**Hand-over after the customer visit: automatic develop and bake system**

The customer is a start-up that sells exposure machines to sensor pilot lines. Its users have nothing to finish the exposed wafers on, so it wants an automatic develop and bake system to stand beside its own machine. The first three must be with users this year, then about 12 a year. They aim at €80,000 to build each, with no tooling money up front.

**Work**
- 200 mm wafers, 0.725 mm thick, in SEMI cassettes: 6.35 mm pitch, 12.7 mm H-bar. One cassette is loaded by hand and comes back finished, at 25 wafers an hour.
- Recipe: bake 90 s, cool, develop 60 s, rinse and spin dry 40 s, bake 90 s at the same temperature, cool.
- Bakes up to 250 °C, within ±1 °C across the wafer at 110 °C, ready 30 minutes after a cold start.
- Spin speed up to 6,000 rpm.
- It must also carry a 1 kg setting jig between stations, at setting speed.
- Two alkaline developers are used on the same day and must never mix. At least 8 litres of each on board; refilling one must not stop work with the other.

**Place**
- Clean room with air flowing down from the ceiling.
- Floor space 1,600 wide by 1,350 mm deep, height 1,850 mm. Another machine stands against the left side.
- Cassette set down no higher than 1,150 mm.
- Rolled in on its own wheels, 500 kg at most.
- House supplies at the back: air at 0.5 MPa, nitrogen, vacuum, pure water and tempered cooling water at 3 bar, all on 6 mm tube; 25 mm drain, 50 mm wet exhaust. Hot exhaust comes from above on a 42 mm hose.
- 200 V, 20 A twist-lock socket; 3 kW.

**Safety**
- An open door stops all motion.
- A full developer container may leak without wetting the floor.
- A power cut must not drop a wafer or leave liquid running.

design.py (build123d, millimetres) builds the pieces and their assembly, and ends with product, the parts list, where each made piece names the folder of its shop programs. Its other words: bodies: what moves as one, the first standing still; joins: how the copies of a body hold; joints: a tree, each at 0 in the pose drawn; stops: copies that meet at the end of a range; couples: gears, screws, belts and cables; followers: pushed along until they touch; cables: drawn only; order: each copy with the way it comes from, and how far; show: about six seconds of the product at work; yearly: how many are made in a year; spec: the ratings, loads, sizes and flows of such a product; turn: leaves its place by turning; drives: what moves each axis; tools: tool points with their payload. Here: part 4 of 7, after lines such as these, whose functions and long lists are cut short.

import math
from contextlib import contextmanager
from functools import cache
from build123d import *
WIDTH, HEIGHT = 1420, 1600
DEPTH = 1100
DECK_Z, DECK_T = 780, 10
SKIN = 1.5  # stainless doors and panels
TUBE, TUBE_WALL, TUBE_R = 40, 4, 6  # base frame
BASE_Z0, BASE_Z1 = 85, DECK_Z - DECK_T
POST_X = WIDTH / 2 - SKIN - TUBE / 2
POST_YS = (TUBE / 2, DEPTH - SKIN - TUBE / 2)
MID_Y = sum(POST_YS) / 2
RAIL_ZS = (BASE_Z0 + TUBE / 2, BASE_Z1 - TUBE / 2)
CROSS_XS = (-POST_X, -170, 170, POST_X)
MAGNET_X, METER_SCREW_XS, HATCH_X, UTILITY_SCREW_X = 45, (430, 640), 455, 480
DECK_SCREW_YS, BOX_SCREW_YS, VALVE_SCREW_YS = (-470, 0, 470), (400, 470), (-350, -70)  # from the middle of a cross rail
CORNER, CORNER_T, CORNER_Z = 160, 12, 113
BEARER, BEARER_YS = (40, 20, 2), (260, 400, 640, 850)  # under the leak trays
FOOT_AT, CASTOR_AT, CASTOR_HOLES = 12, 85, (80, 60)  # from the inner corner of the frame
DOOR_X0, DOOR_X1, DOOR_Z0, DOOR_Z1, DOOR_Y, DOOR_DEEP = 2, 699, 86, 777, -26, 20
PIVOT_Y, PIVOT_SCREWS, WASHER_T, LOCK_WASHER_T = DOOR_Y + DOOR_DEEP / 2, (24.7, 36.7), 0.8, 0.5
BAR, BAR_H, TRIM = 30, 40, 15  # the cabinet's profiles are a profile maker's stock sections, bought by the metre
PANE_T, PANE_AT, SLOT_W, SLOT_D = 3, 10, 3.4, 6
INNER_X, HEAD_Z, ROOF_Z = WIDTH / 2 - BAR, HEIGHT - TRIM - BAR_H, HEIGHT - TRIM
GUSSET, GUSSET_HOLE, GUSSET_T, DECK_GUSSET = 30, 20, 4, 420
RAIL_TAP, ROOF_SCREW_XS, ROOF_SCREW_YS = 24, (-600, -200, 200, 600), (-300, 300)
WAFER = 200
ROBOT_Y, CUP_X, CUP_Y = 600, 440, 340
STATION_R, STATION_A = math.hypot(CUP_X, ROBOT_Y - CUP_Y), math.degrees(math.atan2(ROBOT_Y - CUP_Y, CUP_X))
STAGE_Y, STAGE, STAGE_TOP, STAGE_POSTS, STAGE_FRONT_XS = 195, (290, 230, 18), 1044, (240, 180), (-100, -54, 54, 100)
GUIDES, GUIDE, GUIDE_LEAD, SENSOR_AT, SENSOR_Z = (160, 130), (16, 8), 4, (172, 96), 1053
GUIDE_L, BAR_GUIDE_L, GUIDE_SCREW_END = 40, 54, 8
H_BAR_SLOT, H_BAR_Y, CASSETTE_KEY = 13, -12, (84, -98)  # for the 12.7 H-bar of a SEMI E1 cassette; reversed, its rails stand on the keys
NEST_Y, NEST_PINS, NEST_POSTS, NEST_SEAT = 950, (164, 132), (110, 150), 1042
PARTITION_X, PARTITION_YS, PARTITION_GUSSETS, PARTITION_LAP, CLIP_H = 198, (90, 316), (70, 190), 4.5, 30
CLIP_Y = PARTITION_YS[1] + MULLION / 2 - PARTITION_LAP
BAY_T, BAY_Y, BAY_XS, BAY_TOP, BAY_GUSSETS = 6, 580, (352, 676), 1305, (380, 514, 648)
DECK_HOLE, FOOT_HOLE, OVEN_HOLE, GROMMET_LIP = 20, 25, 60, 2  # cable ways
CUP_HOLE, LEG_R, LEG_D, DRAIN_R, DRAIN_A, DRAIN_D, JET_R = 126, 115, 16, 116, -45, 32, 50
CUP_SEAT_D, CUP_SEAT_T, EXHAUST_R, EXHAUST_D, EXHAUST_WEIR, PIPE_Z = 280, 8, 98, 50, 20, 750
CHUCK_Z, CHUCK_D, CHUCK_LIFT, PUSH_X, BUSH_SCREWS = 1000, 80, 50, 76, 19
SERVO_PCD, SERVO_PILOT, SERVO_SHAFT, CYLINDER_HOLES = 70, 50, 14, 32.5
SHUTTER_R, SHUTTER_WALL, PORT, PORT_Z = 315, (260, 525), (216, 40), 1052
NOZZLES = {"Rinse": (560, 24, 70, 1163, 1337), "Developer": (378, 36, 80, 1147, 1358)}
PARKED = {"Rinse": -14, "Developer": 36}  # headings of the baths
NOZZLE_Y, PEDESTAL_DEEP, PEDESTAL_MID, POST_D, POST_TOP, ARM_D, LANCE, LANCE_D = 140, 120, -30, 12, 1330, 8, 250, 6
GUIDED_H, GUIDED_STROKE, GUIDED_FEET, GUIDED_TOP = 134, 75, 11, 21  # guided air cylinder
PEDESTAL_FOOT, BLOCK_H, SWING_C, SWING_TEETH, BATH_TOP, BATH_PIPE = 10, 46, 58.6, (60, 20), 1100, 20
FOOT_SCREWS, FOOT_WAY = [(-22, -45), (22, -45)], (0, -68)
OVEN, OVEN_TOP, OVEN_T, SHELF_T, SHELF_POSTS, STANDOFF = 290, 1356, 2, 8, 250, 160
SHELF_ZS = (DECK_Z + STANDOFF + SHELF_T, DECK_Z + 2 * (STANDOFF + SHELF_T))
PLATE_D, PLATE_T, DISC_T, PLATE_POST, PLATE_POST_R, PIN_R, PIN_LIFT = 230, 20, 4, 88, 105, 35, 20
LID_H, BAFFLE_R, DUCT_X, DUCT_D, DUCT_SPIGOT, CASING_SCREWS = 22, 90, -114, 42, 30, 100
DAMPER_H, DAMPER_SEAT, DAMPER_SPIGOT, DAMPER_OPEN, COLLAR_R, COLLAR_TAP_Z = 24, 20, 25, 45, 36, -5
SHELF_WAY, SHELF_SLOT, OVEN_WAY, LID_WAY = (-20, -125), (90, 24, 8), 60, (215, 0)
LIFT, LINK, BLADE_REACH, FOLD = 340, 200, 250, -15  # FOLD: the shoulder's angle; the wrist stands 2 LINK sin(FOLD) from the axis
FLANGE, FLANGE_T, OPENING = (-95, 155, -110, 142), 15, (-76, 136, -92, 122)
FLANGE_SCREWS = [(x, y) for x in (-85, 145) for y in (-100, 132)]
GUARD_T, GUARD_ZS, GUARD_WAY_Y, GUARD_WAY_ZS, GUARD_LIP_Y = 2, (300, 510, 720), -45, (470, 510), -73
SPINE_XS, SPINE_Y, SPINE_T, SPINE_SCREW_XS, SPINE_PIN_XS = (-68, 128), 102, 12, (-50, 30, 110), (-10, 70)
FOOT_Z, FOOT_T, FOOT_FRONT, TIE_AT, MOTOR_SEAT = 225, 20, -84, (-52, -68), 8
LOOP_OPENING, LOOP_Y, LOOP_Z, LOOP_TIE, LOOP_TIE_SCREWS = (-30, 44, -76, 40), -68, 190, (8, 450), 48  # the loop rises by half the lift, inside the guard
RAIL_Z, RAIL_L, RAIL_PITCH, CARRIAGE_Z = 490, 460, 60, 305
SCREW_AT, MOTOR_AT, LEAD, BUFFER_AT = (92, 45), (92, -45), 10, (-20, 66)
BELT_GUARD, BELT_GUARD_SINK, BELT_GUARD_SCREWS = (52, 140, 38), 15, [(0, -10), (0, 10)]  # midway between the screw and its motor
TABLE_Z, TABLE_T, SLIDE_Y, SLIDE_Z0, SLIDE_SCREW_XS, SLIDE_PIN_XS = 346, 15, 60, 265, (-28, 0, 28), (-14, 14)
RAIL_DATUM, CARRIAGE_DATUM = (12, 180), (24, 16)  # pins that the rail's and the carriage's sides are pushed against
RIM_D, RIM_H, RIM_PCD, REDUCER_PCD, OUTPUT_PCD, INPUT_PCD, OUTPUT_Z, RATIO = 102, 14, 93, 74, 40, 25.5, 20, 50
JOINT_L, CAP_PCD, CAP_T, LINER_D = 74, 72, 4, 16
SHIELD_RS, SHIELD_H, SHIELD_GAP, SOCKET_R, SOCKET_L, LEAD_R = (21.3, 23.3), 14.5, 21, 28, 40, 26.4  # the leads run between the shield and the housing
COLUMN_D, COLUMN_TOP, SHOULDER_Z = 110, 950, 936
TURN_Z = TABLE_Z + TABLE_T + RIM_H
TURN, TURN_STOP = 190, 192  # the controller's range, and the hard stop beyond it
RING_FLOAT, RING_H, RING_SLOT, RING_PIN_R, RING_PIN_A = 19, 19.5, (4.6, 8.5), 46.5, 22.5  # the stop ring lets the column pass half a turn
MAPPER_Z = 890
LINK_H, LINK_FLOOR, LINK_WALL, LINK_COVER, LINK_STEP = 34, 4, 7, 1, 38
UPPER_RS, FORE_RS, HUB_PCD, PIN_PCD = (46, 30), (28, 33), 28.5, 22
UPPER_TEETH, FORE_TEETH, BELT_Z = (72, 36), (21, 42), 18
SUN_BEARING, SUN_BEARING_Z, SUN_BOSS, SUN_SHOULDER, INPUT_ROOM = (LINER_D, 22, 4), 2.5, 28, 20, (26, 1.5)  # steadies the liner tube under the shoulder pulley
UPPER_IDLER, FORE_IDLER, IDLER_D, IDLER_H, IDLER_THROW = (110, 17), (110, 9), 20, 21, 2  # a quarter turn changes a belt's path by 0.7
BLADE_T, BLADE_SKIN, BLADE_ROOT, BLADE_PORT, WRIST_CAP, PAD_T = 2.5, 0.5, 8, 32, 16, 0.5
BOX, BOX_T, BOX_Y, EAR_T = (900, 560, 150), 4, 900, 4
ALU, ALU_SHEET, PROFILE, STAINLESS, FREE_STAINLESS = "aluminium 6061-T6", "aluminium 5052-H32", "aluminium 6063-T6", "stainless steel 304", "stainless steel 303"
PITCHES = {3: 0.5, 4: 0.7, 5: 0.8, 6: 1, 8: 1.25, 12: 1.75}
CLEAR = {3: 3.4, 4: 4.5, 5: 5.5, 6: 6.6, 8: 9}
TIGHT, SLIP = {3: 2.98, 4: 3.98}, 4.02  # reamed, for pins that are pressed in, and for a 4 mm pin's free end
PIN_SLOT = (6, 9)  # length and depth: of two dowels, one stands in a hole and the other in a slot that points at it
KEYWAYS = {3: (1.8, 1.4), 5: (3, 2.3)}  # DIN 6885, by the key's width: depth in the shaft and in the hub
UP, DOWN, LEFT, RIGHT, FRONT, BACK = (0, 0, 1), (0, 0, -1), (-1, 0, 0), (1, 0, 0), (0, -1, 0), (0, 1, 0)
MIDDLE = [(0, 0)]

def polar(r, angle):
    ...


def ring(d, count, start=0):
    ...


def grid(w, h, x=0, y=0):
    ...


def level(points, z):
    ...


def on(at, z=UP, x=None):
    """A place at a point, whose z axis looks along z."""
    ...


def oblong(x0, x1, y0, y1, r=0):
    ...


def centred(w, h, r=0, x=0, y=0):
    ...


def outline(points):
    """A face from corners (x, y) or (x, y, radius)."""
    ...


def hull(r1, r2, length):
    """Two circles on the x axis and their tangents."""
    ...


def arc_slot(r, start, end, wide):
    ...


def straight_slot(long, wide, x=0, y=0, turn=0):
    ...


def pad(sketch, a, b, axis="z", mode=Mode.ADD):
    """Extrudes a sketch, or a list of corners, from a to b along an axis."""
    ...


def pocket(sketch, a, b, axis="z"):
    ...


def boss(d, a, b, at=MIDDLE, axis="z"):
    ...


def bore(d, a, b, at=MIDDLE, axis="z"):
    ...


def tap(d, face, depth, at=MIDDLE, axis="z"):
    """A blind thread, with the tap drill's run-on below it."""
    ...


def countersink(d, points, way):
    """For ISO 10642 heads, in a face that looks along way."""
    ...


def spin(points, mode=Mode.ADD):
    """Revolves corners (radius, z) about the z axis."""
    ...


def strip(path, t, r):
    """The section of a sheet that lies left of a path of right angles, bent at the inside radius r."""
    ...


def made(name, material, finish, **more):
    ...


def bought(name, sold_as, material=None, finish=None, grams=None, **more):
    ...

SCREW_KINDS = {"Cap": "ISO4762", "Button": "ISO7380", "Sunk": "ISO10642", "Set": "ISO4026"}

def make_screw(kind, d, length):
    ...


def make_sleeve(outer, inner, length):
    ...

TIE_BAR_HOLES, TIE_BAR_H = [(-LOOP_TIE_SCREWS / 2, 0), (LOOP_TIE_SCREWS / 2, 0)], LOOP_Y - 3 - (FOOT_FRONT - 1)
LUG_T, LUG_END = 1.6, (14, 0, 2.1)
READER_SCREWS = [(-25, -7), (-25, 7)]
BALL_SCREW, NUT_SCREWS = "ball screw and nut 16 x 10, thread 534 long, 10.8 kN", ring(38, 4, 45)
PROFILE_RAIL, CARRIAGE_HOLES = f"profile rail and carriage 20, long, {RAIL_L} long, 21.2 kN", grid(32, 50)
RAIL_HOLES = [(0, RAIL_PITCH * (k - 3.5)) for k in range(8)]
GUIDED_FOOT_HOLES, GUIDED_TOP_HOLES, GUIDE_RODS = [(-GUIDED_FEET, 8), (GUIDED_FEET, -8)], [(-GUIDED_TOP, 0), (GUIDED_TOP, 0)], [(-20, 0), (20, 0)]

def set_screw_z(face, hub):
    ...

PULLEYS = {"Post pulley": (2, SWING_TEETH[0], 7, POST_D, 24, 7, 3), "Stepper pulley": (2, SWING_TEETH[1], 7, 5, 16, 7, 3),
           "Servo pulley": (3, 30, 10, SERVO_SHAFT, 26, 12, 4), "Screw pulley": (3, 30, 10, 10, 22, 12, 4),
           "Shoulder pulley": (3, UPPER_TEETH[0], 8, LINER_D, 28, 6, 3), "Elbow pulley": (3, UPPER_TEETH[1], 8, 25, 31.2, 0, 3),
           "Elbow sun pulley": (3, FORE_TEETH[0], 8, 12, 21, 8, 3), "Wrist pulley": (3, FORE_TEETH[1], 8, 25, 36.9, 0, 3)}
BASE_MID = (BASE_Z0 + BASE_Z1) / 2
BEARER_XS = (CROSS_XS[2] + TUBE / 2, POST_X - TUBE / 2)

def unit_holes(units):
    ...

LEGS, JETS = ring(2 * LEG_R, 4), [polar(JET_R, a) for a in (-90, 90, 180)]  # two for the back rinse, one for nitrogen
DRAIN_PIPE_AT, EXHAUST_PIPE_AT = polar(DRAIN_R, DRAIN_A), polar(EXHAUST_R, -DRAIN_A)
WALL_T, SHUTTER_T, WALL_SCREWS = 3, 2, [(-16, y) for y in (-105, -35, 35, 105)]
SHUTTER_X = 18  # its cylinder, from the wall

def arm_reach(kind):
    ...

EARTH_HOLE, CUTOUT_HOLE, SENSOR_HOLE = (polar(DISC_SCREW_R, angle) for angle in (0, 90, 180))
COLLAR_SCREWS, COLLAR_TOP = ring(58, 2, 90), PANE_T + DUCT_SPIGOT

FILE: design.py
@made("Duct collar", ALU, "#3a4152 paint")
def make_duct_collar():
    hole, top = DUCT_D / 2, COLLAR_TOP
    with BuildPart() as collar:  # hangs under the roof; its spigot above takes the damper and a 42 mm hose to the house exhaust, 15 l/s
        spin([(hole + 0.2, -40), (28, -40), (COLLAR_R, -20), (COLLAR_R, 0), (hole, 0), (hole, top - 1), (hole - 1, top), (hole - 2, top), (hole - 2, -10), (hole + 0.2, -10)])
        tap(4, 0, -9, COLLAR_SCREWS)
        bore(5 - PITCHES[5], 0, COLLAR_R, [(0, COLLAR_TAP_Z)], "x")  # for the pressure tap
        bore(5, COLLAR_R - 6, COLLAR_R, [(0, COLLAR_TAP_Z)], "x")
    return collar.part


# ---------------------------------------------------------------- cassette stage and centring nest
STAGE_SIDE_YS, GUIDE_LENGTHS = (-80, 80), {"Cassette guide": GUIDE_L, "H-bar guide": BAR_GUIDE_L}
GUIDE_PLACES = {"Cassette guide": [Pos(x, y) * Rot(0, 0, 180 * (x < 0)) for x, y in grid(*GUIDES)] + [Pos(side * CASSETTE_KEY[0], CASSETTE_KEY[1]) * Rot(0, 0, 90) for side in (-1, 1)],
                "H-bar guide": [Pos(0, H_BAR_Y + end * (H_BAR_SLOT + GUIDE[0]) / 2) * Rot(0, 0, -90 * end) for end in (-1, 1)]}


def guide_holes(name):
    return [(-GUIDE_LEAD / 2, end * (GUIDE_LENGTHS[name] / 2 - GUIDE_SCREW_END)) for end in (-1, 1)]


def guide_screws():
    return [at for name, places in GUIDE_PLACES.items() for place in places for at in spots(place, guide_holes(name))]


@made("Stage plate", ALU, "#d8d8d4 anodised aluminium")
def make_stage_plate():
    w, deep, t = STAGE
    with BuildPart() as plate:
        pad(centred(w, deep, 3), -t, 0)
        bore(CLEAR[6], -t, 0, grid(*STAGE_POSTS))
        bore(11, -7, 0, grid(*STAGE_POSTS))
        tap(4, 0, -9, guide_screws())
        tap(4, -deep / 2, 9, [(x, -t + 6) for x in STAGE_FRONT_XS], "y")
        for side in (-1, 1):
            tap(4, side * w / 2, -side * 9, [(y, -t + 6) for y in STAGE_SIDE_YS], "x")
    return plate.part


@made("Stage skirt", ALU_SHEET, "#74404a paint")
def make_stage_skirt():
    (w, deep, t), tall = STAGE, STAGE_TOP - DECK_Z - 4
    with BuildPart() as skirt:  # its top edge lies 4 under the stage's top
        pad(strip([(w / 2, deep / 2), (w / 2, -deep / 2), (-w / 2, -deep / 2), (-w / 2, deep / 2)], SKIN, SKIN), -tall, 0)
        bore(CLEAR[4], -deep, 0, [(x, 10 - t) for x in STAGE_FRONT_XS], "y")
        bore(CLEAR[4], -w, w, [(y, 10 - t) for y in STAGE_SIDE_YS], "x")
    return skirt.part


@made("Stage strip", ALU, "#d8d8d4 anodised aluminium")
def make_stage_strip():
    with BuildPart() as bar:
        pad(oblong(-STAGE[0] / 2, STAGE[0] / 2, -STAGE[2], 0, 1), -3, 0, "y")
        bore(CLEAR[4], -3, 0, [(x, 6 - STAGE[2]) for x in STAGE_FRONT_XS], "y")
    return bar.part


def make_guide(name):
    (w, tall), half = GUIDE, GUIDE_LENGTHS[name] / 2
    with BuildPart() as guide:  # the bevel looks to +x
        pad([(-w / 2, 0), (w / 2, 0), (w / 2, 1.5), (w / 2 - GUIDE_LEAD, tall), (-w / 2, tall)], -half, half, "y")
        bore(CLEAR[4], 0, tall, guide_holes(name))
    return guide.part


@made("Cassette guide", "acetal (POM)", "white plastic")
def make_cassette_guide():  # four lead the cassette's side rails in; two more are the keys
    return make_guide("Cassette guide")


@made("H-bar guide", "acetal (POM)", "white plastic")
def make_h_bar_guide():
    return make_guide("H-bar guide")

@made("Sensor stand", ALU, "#8a8a88 anodised aluminium")
def make_sensor_stand():
    tall = SENSOR_Z - DECK_Z
    with BuildPart() as stand:
        pad(centred(25, 25), 0, tall)
        tap(6, 0, 14)
        tap(4, tall, -8)
    return stand.part


@made("Nest plate", ALU, "aluminium")
def make_nest_plate():
    with BuildPart() as plate:
        pad(centred(190, 176, 8), 0, SHELF_T)
        bore(CLEAR[6], 0, SHELF_T, grid(*NEST_PINS) + grid(*NEST_POSTS))
    return plate.part


@made("Nest pin", "acetal (POM)", "white plastic")
def make_nest_pin():  # a wafer slides down the four cones onto their shoulders
    seat, neck = NEST_SEAT - SHELF_ZS[0], round(math.hypot(*NEST_PINS) / 2 - WAFER / 2 - 0.2, 1)
    with BuildPart() as pin:
        spin([(0, 0), (10, 0), (10, seat), (neck, seat), (1, seat + 8), (0, seat + 8)])
        tap(6, 0, 14)
    return pin.part


@bought("Wafer", "silicon wafer 200 x 0.725", "silicon", "#5a6078 paint", 53, prop=True)
def make_wafer():
    return make_sleeve(WAFER, 0, 0.725)


# ---------------------------------------------------------------- transfer robot
SPINE_SCREWS = [(x, SPINE_Y + SPINE_T / 2) for x in SPINE_SCREW_XS]
RETAINER_SCREWS, CAP_SCREWS, RIM_SCREWS = ring(38, 3, 90), ring(CAP_PCD, 4, 45), ring(RIM_PCD, 4, 45)
SPINE_PINS, SLIDE_PINS = [(x, SPINE_Y + SPINE_T / 2) for x in SPINE_PIN_XS], [(x, SLIDE_Y + 6) for x in SLIDE_PIN_XS]
RAIL_PINS, CARRIAGE_PINS = ([(x, middle + end * z) for end in (-1, 1)] for (x, z), middle in ((RAIL_DATUM, RAIL_Z), (CARRIAGE_DATUM, CARRIAGE_Z)))
SOCKET_AT, GUARD_SCREWS = (SOCKET_R, 0), [(SPINE_Y + SPINE_T / 2, z) for z in GUARD_ZS] + [(0, FOOT_Z + FOOT_T / 2)]
GUARD_LIP_SCREWS, GUARD_WAYS = [(GUARD_LIP_Y, z) for z in GUARD_ZS], [(GUARD_WAY_Y, z) for z in GUARD_WAY_ZS]
TIE_BAR_SCREWS = [(LOOP_TIE[0] + x, LOOP_TIE[1]) for x, _ in TIE_BAR_HOLES]


def dowel_seats(pins, thick, face, way):
    """A slot in the face for the first of two dowels that lie along x, and a hole right through for the second."""
    in_slot, in_hole = pins
    long, deep = PIN_SLOT
    pocket(straight_slot(long, SLIP, *in_slot), face, face + way * deep)
    bore(SLIP, 0, thick, [in_hole])


@made("Robot flange", ALU, "aluminium")
def make_robot_flange():
    with BuildPart() as flange:
        pad(oblong(*FLANGE, 10), 0, FLANGE_T)
        bore(COLUMN_D + 2, 0, FLANGE_T)
        bore(CLEAR[6], 0, FLANGE_T, FLANGE_SCREWS + SPINE_SCREWS + [TIE_AT])
        dowel_seats(SPINE_PINS, FLANGE_T, 0, 1)
        bore(26, 0, 8, [SCREW_AT])
        bore(20, 0, 12, [SCREW_AT])
        bore(6, 0, FLANGE_T, [BUFFER_AT])
    return flange.part


@made("Robot spine", ALU, "aluminium")
def make_robot_spine():
    low, mid = FOOT_Z + FOOT_T, SPINE_T / 2
    with BuildPart() as spine:  # the rail's seat lies on y = 0
        pad(oblong(*SPINE_XS, 0, DECK_Z - low), 0, SPINE_T, "y")
        bore(5, 0, SPINE_T, [(x, RAIL_Z + z - low) for x, z in RAIL_HOLES], "y")
        bore(TIGHT[4], 0, SPINE_T, [(x, z - low) for x, z in RAIL_PINS], "y")
        for end, way in ((0, 1), (DECK_Z - low, -1)):
            tap(6, end, way * 14, [(x, mid) for x in SPINE_SCREW_XS])
            bore(TIGHT[4], end, end + way * 8, [(x, mid) for x in SPINE_PIN_XS])
        for x, way in zip(SPINE_XS, (1, -1)):
            tap(4, x, way * 9, [(mid, z - low) for z in GUARD_ZS], "x")
    return spine.part


@made("Robot foot", ALU, "aluminium")
def make_robot_foot():
    around = lambda points, at: [(x + at[0], y + at[1]) for x, y in points]
    with BuildPart() as foot:
        pad(oblong(*SPINE_XS, FOOT_FRONT, SPINE_Y + SPINE_T, 4), 0, FOOT_T)
        pocket(oblong(*LOOP_OPENING, 8), 0, FOOT_T)  # both legs of the cable loop hang through here
        bore(CLEAR[6], 0, FOOT_T, SPINE_SCREWS + [TIE_AT])
        dowel_seats(SPINE_PINS, FOOT_T, FOOT_T, -1)
        bore(24, 0, FOOT_T, [SCREW_AT])
        bore(28, FOOT_T - 16, FOOT_T, [SCREW_AT])
        pocket(centred(62, 63, 6.5, *MOTOR_AT), MOTOR_SEAT, FOOT_T)  # sunk, so that the motor's shaft reaches through its pulley
        bore(SERVO_PILOT + 2, 0, FOOT_T, [MOTOR_AT])  # the motor slides 0.75 either way on its M4 screws, to tension the belt
        bore(4, 0, MOTOR_SEAT, around(ring(SERVO_PCD, 4, 45), MOTOR_AT))
        for x, way in zip(SPINE_XS, (1, -1)):
            tap(4, x, way * 9, [(0, FOOT_T / 2)], "x")
        tap(4, FOOT_T, -9, around(RETAINER_SCREWS, SCREW_AT) + [BUFFER_AT])
        tap(4, 0, 9, around(BELT_GUARD_SCREWS, (SCREW_AT[0], 0)))
    return foot.part


@made("Belt guard", "acetal (POM)", "black plastic")
def make_belt_guard():
    w, long, deep = BELT_GUARD
    with BuildPart() as guard:  # its rim lies on z = 0; the island stands inside the belt
        pad(centred(w, long, 14), -deep, 0)
        pocket(centred(w - 6, long - 6, 11), 2 - deep, 0)
        pad(centred(12, 32, 5), 2 - deep, 0)
        bore(CLEAR[4], -deep, 0, BELT_GUARD_SCREWS)
        bore(8, -deep, BELT_GUARD_SINK - deep, BELT_GUARD_SCREWS)
    return guard.part


@made("Bearing retainer", ALU, "aluminium")
def make_bearing_retainer():
    with BuildPart() as retainer:
        boss(48, 0, 4)
        bore(23, 0, 4)
        bore(CLEAR[4], 0, 4, RETAINER_SCREWS)
    return retainer.part


@made("Robot guard", ALU_SHEET, "aluminium")
def make_robot_guard():  # screwed to the spine, the foot and the side guard, so that the two make a closed box
    left, right, front = SPINE_XS[0], SPINE_XS[1] - GUARD_T, FOOT_FRONT - 1
    with BuildPart() as guard:
        pad(strip([(right, GUARD_LIP_Y + 10), (right, front), (left, front), (left, SPINE_Y + SPINE_T)], GUARD_T, GUARD_T), FOOT_Z, DECK_Z - 2)
        pocket(oblong(right - 2 * GUARD_T, right + GUARD_T, front - GUARD_T, 0), FOOT_Z, FOOT_Z + FOOT_T + 1)
        bore(CLEAR[4], left - GUARD_T, left, GUARD_SCREWS, "x")
        bore(4, right, right + GUARD_T, GUARD_LIP_SCREWS, "x")
        bore(CLEAR[4], front - GUARD_T, front, TIE_BAR_SCREWS, "y")
    return guard.part


@made("Robot side guard", ALU_SHEET, "aluminium")
def make_robot_side_guard():
    with BuildPart() as guard:
        pad(oblong(FOOT_FRONT - 1 - GUARD_T, SPINE_Y + SPINE_T, FOOT_Z, DECK_Z - 2, 2), 0, GUARD_T, "x")
        bore(CLEAR[4], 0, GUARD_T, GUARD_SCREWS + GUARD_LIP_SCREWS, "x")
        bore(DECK_HOLE, 0, GUARD_T, GUARD_WAYS, "x")
    return guard.part


@made("Slide plate", ALU, "aluminium")
def make_slide_plate():
    tall, holes = TABLE_Z - SLIDE_Z0, [(x, z + CARRIAGE_Z - SLIDE_Z0) for x, z in CARRIAGE_HOLES]
    with BuildPart() as plate:
        pad(oblong(-36, 36, 0, tall), 0, 12, "y")
        bore(CLEAR[5], 0, 12, holes, "y")
        bore(9.5, 0, 5, holes, "y")
        bore(TIGHT[4], 0, 12, [(x, z - SLIDE_Z0) for x, z in CARRIAGE_PINS], "y")
        tap(6, tall, -14, [(x, 6) for x in SLIDE_SCREW_XS])
        bore(TIGHT[4], tall, tall - 8, [(x, 6) for x in SLIDE_PIN_XS])
    return plate.part


@made("Lift table", ALU, "aluminium")
def make_lift_table():
    x, y = SCREW_AT
    with BuildPart() as table:
        pad([(-56, -56, 45), (56, -56, 45), (56, y - 27, 12), (x + 27, y - 27, 20), (x + 27, SLIDE_Y + 12, 20), (-56, SLIDE_Y + 12, 12)], 0, TABLE_T)
        bore(84.2, 0, TABLE_T)
        bore(CLEAR[4], 0, TABLE_T, RIM_SCREWS)
        bore(CLEAR[6], 0, TABLE_T, [(u, SLIDE_Y + 6) for u in SLIDE_SCREW_XS])
        bore(11, TABLE_T - 7, TABLE_T, [(u, SLIDE_Y + 6) for u in SLIDE_SCREW_XS])
        dowel_seats(SLIDE_PINS, TABLE_T, 0, 1)
        bore(28, 0, TABLE_T, [SCREW_AT])
        bore(5, 0, TABLE_T, [(x + u, y + v) for u, v in NUT_SCREWS])
    return table.part


STATOR_Z, ENCODER_Z, ROTOR_END = -54, -66, -66.5


def radial_threads(r, z):
    for axis in "xy":
        for side in (-1, 1):
            tap(4, side * r, -side * 7, [(0, z)], axis)


@made("Joint housing", ALU, "aluminium")
def make_joint_housing():
    rim = RIM_D / 2 - 0.05
    with BuildPart() as housing:  # the reducer seats on z = 0
        spin([(32.5, 0), (rim, 0), (rim, 1 - RIM_H), (rim - 1, -RIM_H), (42, -RIM_H), (42, -JOINT_L), (28.75, -JOINT_L), (28.75, STATOR_Z), (30.02, STATOR_Z), (30.02, -31), (32, -29), (32, -0.5)])
        tap(3, 0, -7, ring(REDUCER_PCD, 12, 15))
        tap(4, -JOINT_L, 9, CAP_SCREWS)
        bore(4, -RIM_H, 0, RIM_SCREWS)
        bore(TIGHT[4], 0, -9, [polar(RING_PIN_R, RING_PIN_A)])
        radial_threads(rim, -RIM_H / 2)
    return housing.part


@made("Rotor shaft", FREE_STAINLESS, "stainless steel")
def make_rotor_shaft():
    with BuildPart() as shaft:
        spin([(9.5, ROTOR_END), (16, ROTOR_END), (16.48, ROTOR_END + 0.5), (16.48, STATOR_Z + 10), (19, STATOR_Z + 10), (19, -32.5), (16.02, -32.5), (16.02, -35.5), (9.5, -35.5)])
        bore(CLEAR[3], ROTOR_END, -35.5, ring(INPUT_PCD, 6))
    return shaft.part


@made("Joint cap", ALU, "aluminium")
def make_joint_cap():
    hole, (inside, outside) = LINER_D / 2 + 0.01, SHIELD_RS
    with BuildPart() as cap:  # its wall stands between the encoder ring and the leads, and is open at the reader
        spin([(hole, -16), (13, -16), (14, -15), (14, -CAP_T), (42, -CAP_T), (42, 0), (outside, 0), (outside, SHIELD_H), (inside, SHIELD_H), (inside, 0), (hole, 0)])
        pocket(oblong(-outside, 0, -SHIELD_GAP / 2, SHIELD_GAP / 2), 0, SHIELD_H)
        bore(CLEAR[4], -CAP_T, 0, CAP_SCREWS)
        bore(CLEAR[3], -CAP_T, 0, READER_SCREWS)
        bore(8, -CAP_T, 0, [SOCKET_AT])
        bore(4, 0, -14, [(0, -10)], "y")
    return cap.part


LINER_Z0, LINER_Z1 = -JOINT_L - 16, OUTPUT_Z + BELT_Z + 5


@made("Liner tube", STAINLESS, "stainless steel")
def make_liner_tube():
    with BuildPart() as liner:
        boss(LINER_D, LINER_Z0, LINER_Z1)
        bore(LINER_D - 4, LINER_Z0, LINER_Z1)
        for z in (-JOINT_L - 10, OUTPUT_Z + BELT_Z - 8):  # flats for the set screws
            pocket(oblong(-LINER_D, LINER_D, -LINER_D, 0.5 - LINER_D / 2), z - 3.5, z + 3.5)
    return liner.part


@made("Column foot", ALU, "aluminium")
def make_column_foot():
    r = RIM_D / 2 - 0.05
    with BuildPart() as foot:
        spin([(13, 0), (COLUMN_D / 2, 0), (COLUMN_D / 2, 3), (r, 3), (r, 16), (r - 1, 17), (36, 17), (36, 6), (13, 6)])
        bore(CLEAR[3], 0, 6, ring(OUTPUT_PCD, 12))
        bore(TIGHT[4], 0, 8, [polar(RING_PIN_R, RING_PIN_A + 90)])
        radial_threads(r, 10)
    return foot.part


@made("Stop ring", "acetal (POM)", "black plastic")
def make_stop_ring():  # the column's pin runs in the upper groove, then takes the ring along until the lower one ends on the housing's pin
    wide, deep = RING_SLOT
    play = math.degrees((wide - 4) / 2 / RING_PIN_R)
    with BuildPart() as stop:
        boss(COLUMN_D - 2, 0, RING_H)
        bore(84.4, 0, RING_H)
        for half, z in ((RING_FLOAT, 0), (TURN_STOP - RING_FLOAT, RING_H - deep)):
            pocket(arc_slot(RING_PIN_R, play - half, half - play, wide), z, z + deep)
    return stop.part


COLUMN_Z0 = TURN_Z + OUTPUT_Z + 3
COLUMN_SCREW_ZS = (COLUMN_Z0 + 7, SHOULDER_Z - RIM_H / 2)


@made("Column", ALU, "aluminium")
def make_column():
    with BuildPart() as column:
        boss(COLUMN_D, 0, COLUMN_TOP - COLUMN_Z0)
        bore(COLUMN_D - 10, 0, COLUMN_TOP - COLUMN_Z0)
        bore(RIM_D, 0, 15)  # seats for the foot and the shoulder's housing
        bore(RIM_D, SHOULDER_Z - RIM_H - COLUMN_Z0, COLUMN_TOP - COLUMN_Z0)
        for axis in "xy":
            bore(CLEAR[4], -COLUMN_D, COLUMN_D, [(0, z - COLUMN_Z0) for z in COLUMN_SCREW_ZS], axis)
        bore(8, 0, -COLUMN_D, [(0, SHOULDER_Z - JOINT_L - 10 - COLUMN_Z0)], "y")  # way for the liner's set screw
        bore(6, 0, COLUMN_D, [(0, MAPPER_Z - COLUMN_Z0)], "x")
    return column.part


@made("Column cap", "acetal (POM)", "white plastic")
def make_column_cap():  # the upper link keeps it in
    with BuildPart() as cap:
        spin([(33, 0), (46, 0), (46, -6), (RIM_D / 2 - 0.7, -6), (RIM_D / 2 - 0.2, -5), (RIM_D / 2 - 0.2, 0), (COLUMN_D / 2, 0), (COLUMN_D / 2, 3), (COLUMN_D / 2 - 1, 4), (33, 4)])
    return cap.part


def cover_screws(radii):
    lean = 90 - math.degrees(math.asin((radii[0] - radii[1]) / LINK))
    (x1, y1), (x2, y2) = (polar(r - LINK_WALL / 2, lean) for r in radii)
    return [(x1 + part * (LINK + x2 - x1), side * (y1 + part * (y2 - y1))) for part in (0, 0.5, 1) for side in (-1, 1)]


def link_body(radii, idler):
    pin = [(LINK + x, y) for x, y in ring(PIN_PCD, 3)]
    pad(hull(*radii, LINK), 0, LINK_H)
    pocket(hull(radii[0] - LINK_WALL, radii[1] - LINK_WALL, LINK), LINK_FLOOR, LINK_H)
    tap(3, LINK_H, -8, cover_screws(radii))
    bore(10, 0, LINK_FLOOR, [(LINK, 0)])
    bore(4, 0, LINK_FLOOR, [(idler[0] + IDLER_THROW, idler[1])])
    bore(CLEAR[3], 0, LINK_FLOOR, pin)
    countersink(3, level(pin, 0), DOWN)


@made("Upper link", ALU, "#d8d8d4 anodised aluminium")
def make_upper_link():
    top = SUN_BEARING_Z + SUN_BEARING[2]
    with BuildPart() as link:  # the bearing in its boss takes the belt's pull off the liner tube
        link_body(UPPER_RS, UPPER_IDLER)
        boss(SUN_BOSS, LINK_FLOOR, top)
        bore(SUN_BEARING[1] - 0.01, SUN_BEARING_Z, top)
        bore(SUN_SHOULDER, 0, SUN_BEARING_Z)
        bore(INPUT_ROOM[0], 0, INPUT_ROOM[1])  # over the reducer's input shaft
        bore(CLEAR[3], 0, LINK_FLOOR, ring(OUTPUT_PCD, 12))
    return link.part


@made("Forearm", ALU, "#d8d8d4 anodised aluminium")
def make_forearm():
    with BuildPart() as link:
        link_body(FORE_RS, FORE_IDLER)
        bore(18, 0, LINK_FLOOR)
        bore(CLEAR[3], 0, LINK_FLOOR, ring(HUB_PCD, 4, 45))
        bore(5, 0, -FORE_RS[0], [(0, BELT_Z - 9)], "x")  # way for the set screw's key
    return link.part


def make_link_cover(radii):
    with BuildPart() as cover:
        pad(hull(*radii, LINK), 0, LINK_COVER)
        bore(37, 0, LINK_COVER, [(LINK, 0)])
        bore(CLEAR[3], 0, LINK_COVER, cover_screws(radii))
    return cover.part


@made("Upper link cover", ALU_SHEET, "#d8d8d4 anodised aluminium")
def make_upper_link_cover():
    return make_link_cover(UPPER_RS)


@made("Forearm cover", ALU_SHEET, "#d8d8d4 anodised aluminium")
def make_forearm_cover():
    return make_link_cover(FORE_RS)


HUB_Z, BEARING_ZS = BELT_Z - 5, (BELT_Z - 3.5, LINK_STEP - 5)
ELBOW_PIN_TOP, WRIST_PIN_TOP = LINK_STEP + BELT_Z + 5, LINK_STEP + BLADE_SKIN + BLADE_ROOT


@made("Arm hub", ALU, "aluminium")
def make_arm_hub():
    with BuildPart() as hub:  # heights count from the underside of the link that carries it
        spin([(9.25, HUB_Z), (12, HUB_Z), (12.48, HUB_Z + 0.5), (12.48, HUB_Z + 10), (18, HUB_Z + 10), (18, LINK_STEP), (10.8, LINK_STEP), (10.495, LINK_STEP - 0.3), (10.495, BEARING_ZS[0]), (9.25, BEARING_ZS[0])])
        tap(3, LINK_STEP, -8, ring(HUB_PCD, 4, 45))
    return hub.part


@made("Hub spacer", ALU, "aluminium")
def make_hub_spacer():
    return make_sleeve(20.8, 18.5, BEARING_ZS[1] - BEARING_ZS[0] - 5)


@made("Pin collar", "aluminium 7075-T6", "aluminium")
def make_pin_collar():
    return make_sleeve(14.5, 11.97, 5)


def arm_pin(top):
    port = LINK_FLOOR + 4
    spin([(0, 1), (4.5, 1), (4.98, 1.5), (4.98, LINK_FLOOR), (15, LINK_FLOOR), (15, HUB_Z - 1), (7.25, HUB_Z - 1), (7.25, BEARING_ZS[0]),
          (6.005, BEARING_ZS[0]), (6.005, LINK_STEP + 4.5), (5.98, LINK_STEP + 5), (5.98, top - 0.5), (5.5, top), (0, top)])
    bore(3, LINK_FLOOR, HUB_Z - 1, ring(PIN_PCD, 3))
    bore(5, top, port - 2.5)  # vacuum passage
    bore(6, top, top - 6)
    bore(4.2, 0, -15, [(0, port)], "x")
    bore(5, -9, -15, [(0, port)], "x")


@made("Elbow pin", FREE_STAINLESS, "stainless steel")
def make_elbow_pin():
    with BuildPart() as pin:
        arm_pin(ELBOW_PIN_TOP)
        pocket(Rot(0, 0, -2 * FOLD) * outline(oblong(5.5, 7, -6, 6)), LINK_STEP + 5.5, ELBOW_PIN_TOP)  # flat for the pulley's set screw
    return pin.part


@made("Wrist pin", FREE_STAINLESS, "stainless steel")
def make_wrist_pin():
    with BuildPart() as pin:
        arm_pin(WRIST_PIN_TOP)
    return pin.part


BLADE_HALF = [(-22, 22, 21), (130, 22, 40), (185, 66, 30), (315, 66, 8), (315, 46, 8), (BLADE_REACH - 46, 46, 40)]
BLADE_OUTLINE = BLADE_HALF + [(x, -y, r) for x, y, r in BLADE_HALF[::-1]]
BLADE_PADS = [(x, y) for x in (225, 290) for y in (-56, 56)]


def blade_plan(z0, z1):
    pad(BLADE_OUTLINE, z0, z1)
    bore(18, z0, z1)
    bore(CLEAR[3], z0, z1, ring(HUB_PCD, 4, 45))


@made("Blade", ALU, "#e6e4dc anodised aluminium")
def make_blade():
    fork = [[(170, 0), (200, side * 56), (290, side * 56)] for side in (-1, 1)]
    with BuildPart() as blade:
        blade_plan(0, BLADE_ROOT)
        pocket(oblong(48, 320, -70, 70), BLADE_T, BLADE_ROOT)
        with BuildSketch() as ways:
            for a, b in [((BLADE_PORT, 0), (170, 0))] + [pair for path in fork for pair in zip(path, path[1:])]:
                SlotCenterPoint(((a[0] + b[0]) / 2, (a[1] + b[1]) / 2), b, 4)
        pocket(ways.sketch, 0, 1.2)
        bore(6, 0, BLADE_ROOT, [(BLADE_PORT, 0)])
        bore(2, 0, BLADE_T, BLADE_PADS)
    return blade.part


@made("Blade skin", ALU_SHEET, "#e6e4dc anodised aluminium")
def make_blade_skin():
    with BuildPart() as skin:
        blade_plan(-BLADE_SKIN, 0)
    return skin.part


@made("Wrist cap", ALU, "#d8d8d4 anodised aluminium")
def make_wrist_cap():
    with BuildPart() as cap:
        pad(oblong(-22, 46, -22, 22, 16), 0, WRIST_CAP)
        pocket(oblong(-7, BLADE_PORT + 7, -6.5, 6.5, 4), 0, 12)
        bore(CLEAR[3], 0, WRIST_CAP, ring(HUB_PCD, 4, 45))
    return cap.part


# ---------------------------------------------------------------- deck and roof, whose holes follow the plan
def cup_place(side):
    return Pos(side * CUP_X, CUP_Y)


def facing(side, rear, r):
    """A place on the line from the robot to a cup or an oven; its x axis points away from the robot."""
    return Pos(0, ROBOT_Y) * Rot(0, 0, 90 - side * (90 + (-STATION_A if rear else STATION_A))) * Pos(r, 0)


def cup_turn(side):
    """The exhaust lies at the rear, on the outer side."""
    return Rot(0, 0, 45 - 45 * side)


def exhaust_place(side):
    """In the cup as it is turned; the pipe's pressure tap looks to the cup's middle line."""
    return Pos(*EXHAUST_PIPE_AT) * Rot(0, 0, 45 + 135 * side)


def nozzle_place(side, kind):
    return Pos(side * NOZZLES[kind][0], NOZZLE_Y)


def bath_at(side, kind):
    return spots(nozzle_place(side, kind) * Rot(0, 0, side * PARKED[kind]), [(0, arm_reach(kind))])[0]


def spots(place, points):
    return [tuple((place * Pos(x, y)).position)[:2] for x, y in points]


SHUTTER_FEET, TUBE_WAY_XS, TUBE_WAY_Y = [(SHUTTER_X + y, -x) for x, y in GUIDED_FOOT_HOLES], (612, 548), 196


def deck_gussets():
    """Each with its x leg on the deck and its z leg against a rail or a pane."""
    places = [Pos(x * (INNER_X - DECK_GUSSET), y, DECK_Z) * Rot(0, 0, turn) for x in (-1, 1) for y, turn in ((BAR, 90), (DEPTH - BAR, -90))]
    return places + [Pos(x * INNER_X, y, DECK_Z) * Rot(0, 0, 90 + 90 * x) for x in (-1, 1) for y in (BAR + DECK_GUSSET, DEPTH - BAR - DECK_GUSSET)]


def pane_gussets(side):
    return ([Pos(side * (PARTITION_X - PANE_T / 2), PARTITION_YS[0] + y, DECK_Z) * Rot(0, 0, 90 + 90 * side) for y in PARTITION_GUSSETS],
            [Pos(side * x, BAY_Y + BAY_T, DECK_Z) * Rot(0, 0, 90) for x in BAY_GUSSETS])


SENSOR_WAY, CONSOLE_WAY, CUP_WAYS, SHUTTER_WAY = (135, 60), (655, 80), [(0, -72), (0, 72), (-62, -50)], (SHUTTER_X + 40, 0)
PURGE_WAY = (315, 118)
DECK_SCREWS = [(x, MID_Y + y) for x in CROSS_XS for y in DECK_SCREW_YS]
BOX_SCREWS = [(x, MID_Y + y) for x in CROSS_XS[1:3] for y in BOX_SCREW_YS]
DECK_WAYS = {DECK_HOLE: [SENSOR_WAY, CONSOLE_WAY], FOOT_HOLE: [], OVEN_HOLE: []}
for bay in (-1, 1):
    DECK_WAYS[DECK_HOLE] += spots(cup_place(bay), CUP_WAYS) + spots(facing(bay, False, SHUTTER_R), [SHUTTER_WAY]) + [(bay * x, TUBE_WAY_Y) for x in TUBE_WAY_XS]
    DECK_WAYS[DECK_HOLE] += spots(facing(bay, True, STATION_R), [LID_WAY]) + [(bay * PURGE_WAY[0], PURGE_WAY[1])]
    DECK_WAYS[FOOT_HOLE] += [spots(nozzle_place(bay, kind), [FOOT_WAY])[0] for kind in NOZZLES]
    DECK_WAYS[OVEN_HOLE] += spots(facing(bay, True, STATION_R), [(0, -bay * OVEN_WAY)])  # over the trays, ahead of the electrical box


@made("Deck", ALU, "#c9cacb paint")
def make_deck():  # epoxy-coated against developer
    robot, holes = Pos(0, ROBOT_Y), {d: list(points) for d, points in DECK_WAYS.items()}

    def note(d, points):
        holes.setdefault(d, []).extend(points)

    note(CLEAR[6], DECK_SCREWS)
    note(6, [SENSOR_AT] + spots(robot, FLANGE_SCREWS) + grid(*STAGE_POSTS, 0, STAGE_Y) + grid(*NEST_POSTS, 0, NEST_Y))
    note(5, [spots(place, [(GUSSET_HOLE, 0)])[0] for place in deck_gussets()])
    for side in (-1, 1):
        cup, wall, oven = cup_place(side), facing(side, False, SHUTTER_R), facing(side, True, STATION_R)
        note(100, spots(cup, MIDDLE))
        note(CLEAR[6], spots(cup, LEGS + grid(CYLINDER_HOLES, CYLINDER_HOLES, PUSH_X)))
        note(14, spots(cup, [(PUSH_X, 0)]))
        note(DRAIN_D + 1, spots(cup * cup_turn(side), [DRAIN_PIPE_AT]))
        note(EXHAUST_D + 1, spots(cup * cup_turn(side), [EXHAUST_PIPE_AT]))
        note(5, spots(wall, WALL_SCREWS) + [spots(place, [(GUSSET_HOLE, 0)])[0] for places in pane_gussets(side) for place in places])
        note(CLEAR[4], spots(wall, SHUTTER_FEET))
        note(6, spots(oven, grid(SHELF_POSTS, SHELF_POSTS)))
        note(CLEAR[5], [(side * PARTITION_X, PARTITION_YS[0])])
        for kind in NOZZLES:
            note(CLEAR[5], spots(nozzle_place(side, kind), FOOT_SCREWS))
            note(BATH_PIPE + 0.2, [bath_at(side, kind)])
    with BuildPart() as deck:
        pad(oblong(-WIDTH / 2, WIDTH / 2, 0, DEPTH, 3), -DECK_T, 0)
        pocket(robot * outline(oblong(*OPENING, 5)), -DECK_T, 0)
        for d, points in holes.items():
            bore(d, -DECK_T, 0, points)
        countersink(6, level(DECK_SCREWS, 0), UP)
    return deck.part


ROOF_SCREWS = ([(x, y) for x in ROOF_SCREW_XS for y in (RAIL_TAP, DEPTH - RAIL_TAP)]
               + [(x * (WIDTH / 2 - RAIL_TAP), DEPTH / 2 + y) for x in (-1, 1) for y in ROOF_SCREW_YS])


def duct_place(side):
    return facing(side, True, STATION_R) * Pos(DUCT_X, 0)


@made("Roof", ALU_SHEET, "aluminium")
def make_roof():
    with BuildPart() as roof:
        pad(oblong(TRIM + 0.5 - WIDTH / 2, WIDTH / 2 - TRIM - 0.5, TRIM + 0.5, DEPTH - TRIM - 0.5, 2), 0, PANE_T)
        bore(CLEAR[4], 0, PANE_T, ROOF_SCREWS + [at for side in (-1, 1) for at in spots(duct_place(side), COLLAR_SCREWS)])
        bore(CLEAR[5], 0, PANE_T, [(side * PARTITION_X, y) for side in (-1, 1) for y in (PARTITION_YS[0], CLIP_Y)])
        bore(DUCT_D + 0.5, 0, PANE_T, [spots(duct_place(side), MIDDLE)[0] for side in (-1, 1)])
        with BuildSketch() as vents:  # the clean room's downflow enters here
            with Locations((-CUP_X, CUP_Y), (0, ROBOT_Y), (CUP_X, CUP_Y)):
                with GridLocations(1, 20, 1, 10):
                    SlotOverall(240, 8)
        pocket(vents.sketch, 0, PANE_T)
    return roof.part


# ---------------------------------------------------------------- assembly: places, bodies, joints and order
# Set screws, stud fittings and all screws of the robot, the spindles and the plates go in with thread lock or sealant, which has no join here
PLACES, BODIES, JOINS, JOINTS, STOPS, COUPLES, FOLLOWERS, DRIVES, TOOLS, CABLES = {}, {"frame": []}, [], [], [], [], [], [], [], []
HERE, SIDES = Location(), {-1: "left", 1: "right"}
stations, steps, groups = [(HERE, "frame")], [[]], []


def high(z):
    return Pos(0, 0, z)


def point(at):
    return [round(value, 4) for value in (stations[-1][0] * Pos(*at)).position]


def along(way):
    return [round(b - a, 6) for a, b in zip(stations[-1][0].position, (stations[-1][0] * Pos(*way)).position)]


@contextmanager
def station(place=HERE, body=None):
    """What follows is placed from here, and belongs to this body."""
    stations.append((stations[-1][0] * place, body or stations[-1][1]))
    yield
    stations.pop()


@contextmanager
def bench(name, way, travel, then=()):
    """What follows is built aside, and goes in as one."""
    groups.append(name)
    name = f"{name} {groups.count(name)}"
    steps.append([])
    yield
    built = steps.pop()
    steps[-1].append({"group": name, "steps": built})
    step([f"@{name}"], way, travel, then)


def step(copies, way=UP, travel=20, then=(), **more):
    """Its way in, told from its place outward."""
    if then:
        more["path"] = [along([travel * part for part in way]), *map(list, then)]
    elif way:
        more.update({"from": along(way), "travel": travel})
    steps[-1].append({"put": copies, **more})
    return copies


def copy(name, place=HERE, body=None):
    PLACES.setdefault(name, []).append(stations[-1][0] * place)
    label = f"{name}-{len(PLACES[name])}"
    BODIES.setdefault(body or stations[-1][1], []).append(label)
    return label


def join(label, **joins):
    for kind, others in joins.items():
        JOINS.extend([label, other, kind] for other in ([others] if isinstance(others, str) else others))


def put(name, place=HERE, way=UP, travel=20, body=None, **joins):
    label, = step([copy(name, place, body)], way, travel)
    join(label, **joins)
    return label


def several(name, places, way=UP, travel=20, **joins):
    labels = step([copy(name, place) for place in places], way, travel)
    for label in labels:
        join(label, **joins)
    return labels


def standing(points, z, way=UP):
    return [on(at, way) for at in level(points, z)]


def screws(kind, d, length, points, way=UP, body=None, clear=2, **more):
    """Points lie under the heads, which look along way."""
    name = f"{kind} screw M{d}x{length}"
    bought(name, f"{SCREW_KINDS[kind]} M{d}x{length}", finish="stainless steel")(lambda: make_screw(kind, d, length))
    return step([copy(name, on(at, way), body) for at in points], way, length + clear, **more)


def set_screw(d, length, flat, z, place=HERE, clear=2):
    """Along x, with its tip on a flat."""
    with station(place):
        screws("Set", d, length, [(flat + length, 0, z)], RIGHT, clear=clear)


def parallel_key(wide, d, z):
    put(f"Parallel key {wide}", on((KEYWAYS[wide][0] - d / 2, 0, z), LEFT, UP), LEFT, 6)


def bearing(number, z, turning, way, travel):
    return step([copy(f"Bearing {number} inner ring", high(z), turning), copy(f"Bearing {number} outer ring", high(z))], way, travel)


def pulley(name, place, way, travel, flat, length):
    _, _, face, _, _, hub, d = PULLEYS[name]
    label = put(name, place, way, travel)
    set_screw(d, length, flat, set_screw_z(face, hub), place)
    return label


def belt(name, place, follows, drive, between, **more):
    label, = step([copy(name, place)], None, in_place="wound")  # an endless belt is slipped over its pulleys, and then tensioned
    COUPLES.append({"follows": follows, "drive": drive, "between": between, "belt": label, **more})


def joint(name, kind="hinge", span=None, at=(0, 0, 0), axis=UP, **more):
    """The body of the same name moves on the station's body."""
    JOINTS.append({"name": name, "type": kind, "on": stations[-1][1], "moves": name, "at": point(at), "axis": along(axis), **({"range": list(span)} if span else {}), **more})


def drive(name, by, rated, peak, speed, **more):
    DRIVES.append({"joint": name, "by": by, "rated": rated, "peak": peak, "speed": speed, **more})


def cylinder(name, parts, place, stroke, out, bore_d, way=UP, **more):
    """An air cylinder at 0.5 MPa, drawn with its rod out by so much."""
    pair = step([copy(parts[0], place), copy(parts[1], place * high(out), name)], way)
    joint(name, "slide", (-out, stroke - out), tuple(place.position), **more)
    STOPS.extend({"joint": name, "at": end, "between": pair[::-1]} for end in (-out, stroke - out))
    force = 0.5 * math.pi * bore_d ** 2 / 4
    drive(name, pair, round(0.7 * force), round(force), 100)


def guided_cylinder(name, place, out, way=UP):
    cylinder(name, ("Guided cylinder body", "Guided cylinder slide"), place, GUIDED_STROKE, out, 16, way)


def hand_unit(name, parts, place, span, axis, way=UP, travel=20):
    """A bought valve or damper, whose own lock keeps its setting. Gives its body."""
    pair = step([copy(parts[0]), copy(parts[1], place, name)], way, travel)
    joint(name, span=span, at=tuple(place.position), axis=axis, holds_by=pair)
    return pair[0]


def damper(name, kind):
    return hand_unit(name, (f"{kind} body", f"{kind} blade"), high(DAMPER_H / 2) * Rot(DAMPER_OPEN, 0, 0), (-DAMPER_OPEN, 90 - DAMPER_OPEN), RIGHT, UP, DAMPER_SEAT + 15)

def gusset(place, lengths=(10, 12), nut=0, then=()):
    """Its x leg is screwed down; its z leg is screwed to a rail, or bolted through a pane."""
    with station(place):
        step([copy("Gusset")], (0.7071, 0, 0.7071), 5, then)
        screws("Cap", 5, lengths[0], [(GUSSET_HOLE, 0, GUSSET_T)], clear=14, then=then)
        screws("Cap", 5, lengths[1], [(GUSSET_T, 0, GUSSET_HOLE)], RIGHT, clear=14, then=then)
        if nut:
            put("Nut M5", on((-nut, 0, GUSSET_HOLE), LEFT), LEFT, 10)


def wall_units(units, z, spare=None):
    units = {name: (*facts, [at for at in places if at != spare]) for name, (*facts, places) in units.items()}
    for name, (*_, places) in units.items():
        several(name, standing(places, z))
    screws("Button", 4, 8, level(unit_holes(units), z + EAR_T))


def seat_lug(name):
    """A lug with its lock washer. Gives the height of both."""
    put(name, HERE, UP, 10)
    put("Lock washer", high(LUG_T), UP, 10)
    return LUG_T + LOCK_WASHER_T


def lug(name, place, length=6, head="Button"):
    with station(place):
        screws(head, 4, length, [(0, 0, seat_lug(name))])


def door_lugs(side):
    """For the check cord and the earth strap: name, place on the frame, place on the door."""
    return [(name, on((side * x, 0, RAIL_ZS[1]), FRONT, (side * way, 0, 0)), on((side * x, PIVOT_Y, DOOR_Z1 - SKIN), DOWN, (side * way, 0, 0)))
            for name, x, way in zip(("Cord eye", "Ring terminal"), METER_SCREW_XS, (-1, 1))]


FRAME_EARTH = on((CROSS_XS[1] + TUBE / 2, MID_Y + VALVE_SCREW_YS[1], RAIL_ZS[1]), RIGHT, BACK)
PLATE_EARTH = on((*EARTH_HOLE, PLATE_POST), DOWN, FRONT)


def assemble_base():
    inner_x, rails = POST_X - TUBE / 2, {}
    with bench("base frame", UP, 20):
        for z in RAIL_ZS:
            for y in POST_YS:
                rails[y, z] = copy("Base long rail", Pos(0, y, z))
            for x in CROSS_XS:
                rails[x, z] = copy("Base cross rail", Pos(x, MID_Y, z))
        posts = {(x, y): copy("Base post", Pos(x, y, BASE_MID) * Rot(0, 0, 90 * k)) for k, (x, y) in
                 enumerate(((POST_X, POST_YS[0]), (POST_X, POST_YS[1]), (-POST_X, POST_YS[1]), (-POST_X, POST_YS[0])))}
        for y, way in zip(POST_YS, (FRONT, BACK)):
            step([posts[-POST_X, y]], way)
            step([rails[y, z] for z in RAIL_ZS], way, 50)
            step([posts[POST_X, y]], way, 50)
            if way == FRONT:
                step([rails[x, z] for x in CROSS_XS for z in RAIL_ZS], BACK)
            for z in RAIL_ZS:
                join(rails[y, z], weld=[posts[x, y] for x in (-POST_X, POST_X)] + [rails[x, z] for x in CROSS_XS[1:3]])
                for x in (-POST_X, POST_X):
                    join(rails[x, z], weld=posts[x, y])
        corners = [(side, rear, Pos(side * inner_x, POST_YS[rear] + (0.5 - rear) * TUBE, CORNER_Z + CORNER_T / 2) * Rot(180 * rear, 90 + 90 * side, 0)) for side in SIDES for rear in (0, 1)]
        for side, rear, place in corners:
            put("Corner plate", place, UP, 20, weld=[rails[POST_YS[rear], RAIL_ZS[0]], rails[side * POST_X, RAIL_ZS[0]]])
        for side in SIDES:
            places = [Pos(side * sum(BEARER_XS) / 2, y, BASE_Z0 + TUBE - BEARER[1] / 2) for y in BEARER_YS]
            rails[side] = several("Tray bearer", places, UP, 30, weld=[rails[side * x, RAIL_ZS[0]] for x in CROSS_XS[2:]])
    for *_, place in corners:
        foot, castor = spots(place, [(FOOT_AT, FOOT_AT), (CASTOR_AT, CASTOR_AT)])
        with station(Pos(*castor, CORNER_Z)):
            step([copy("Castor fork"), copy("Castor wheel", on((36, 0, -68), BACK))], DOWN, 4)  # it rolls and swivels once the feet are raised
            screws("Cap", 8, 12, level(grid(*CASTOR_HOLES), -3), DOWN, then=[(0, 0, -100)])
        put("Foot", Pos(*foot), DOWN, 40)
        put("Nut M12", Pos(*foot, CORNER_Z + CORNER_T), UP, 30)
    for z, points in zip(RAIL_ZS, (BOX_SCREWS, DECK_SCREWS)):
        for (x, _), nut in zip(points, several("Rivet nut", standing(points, z + TUBE / 2))):
            join(nut, crimp=rails[x, z])
    lug("Ring terminal", FRAME_EARTH)
    return rails
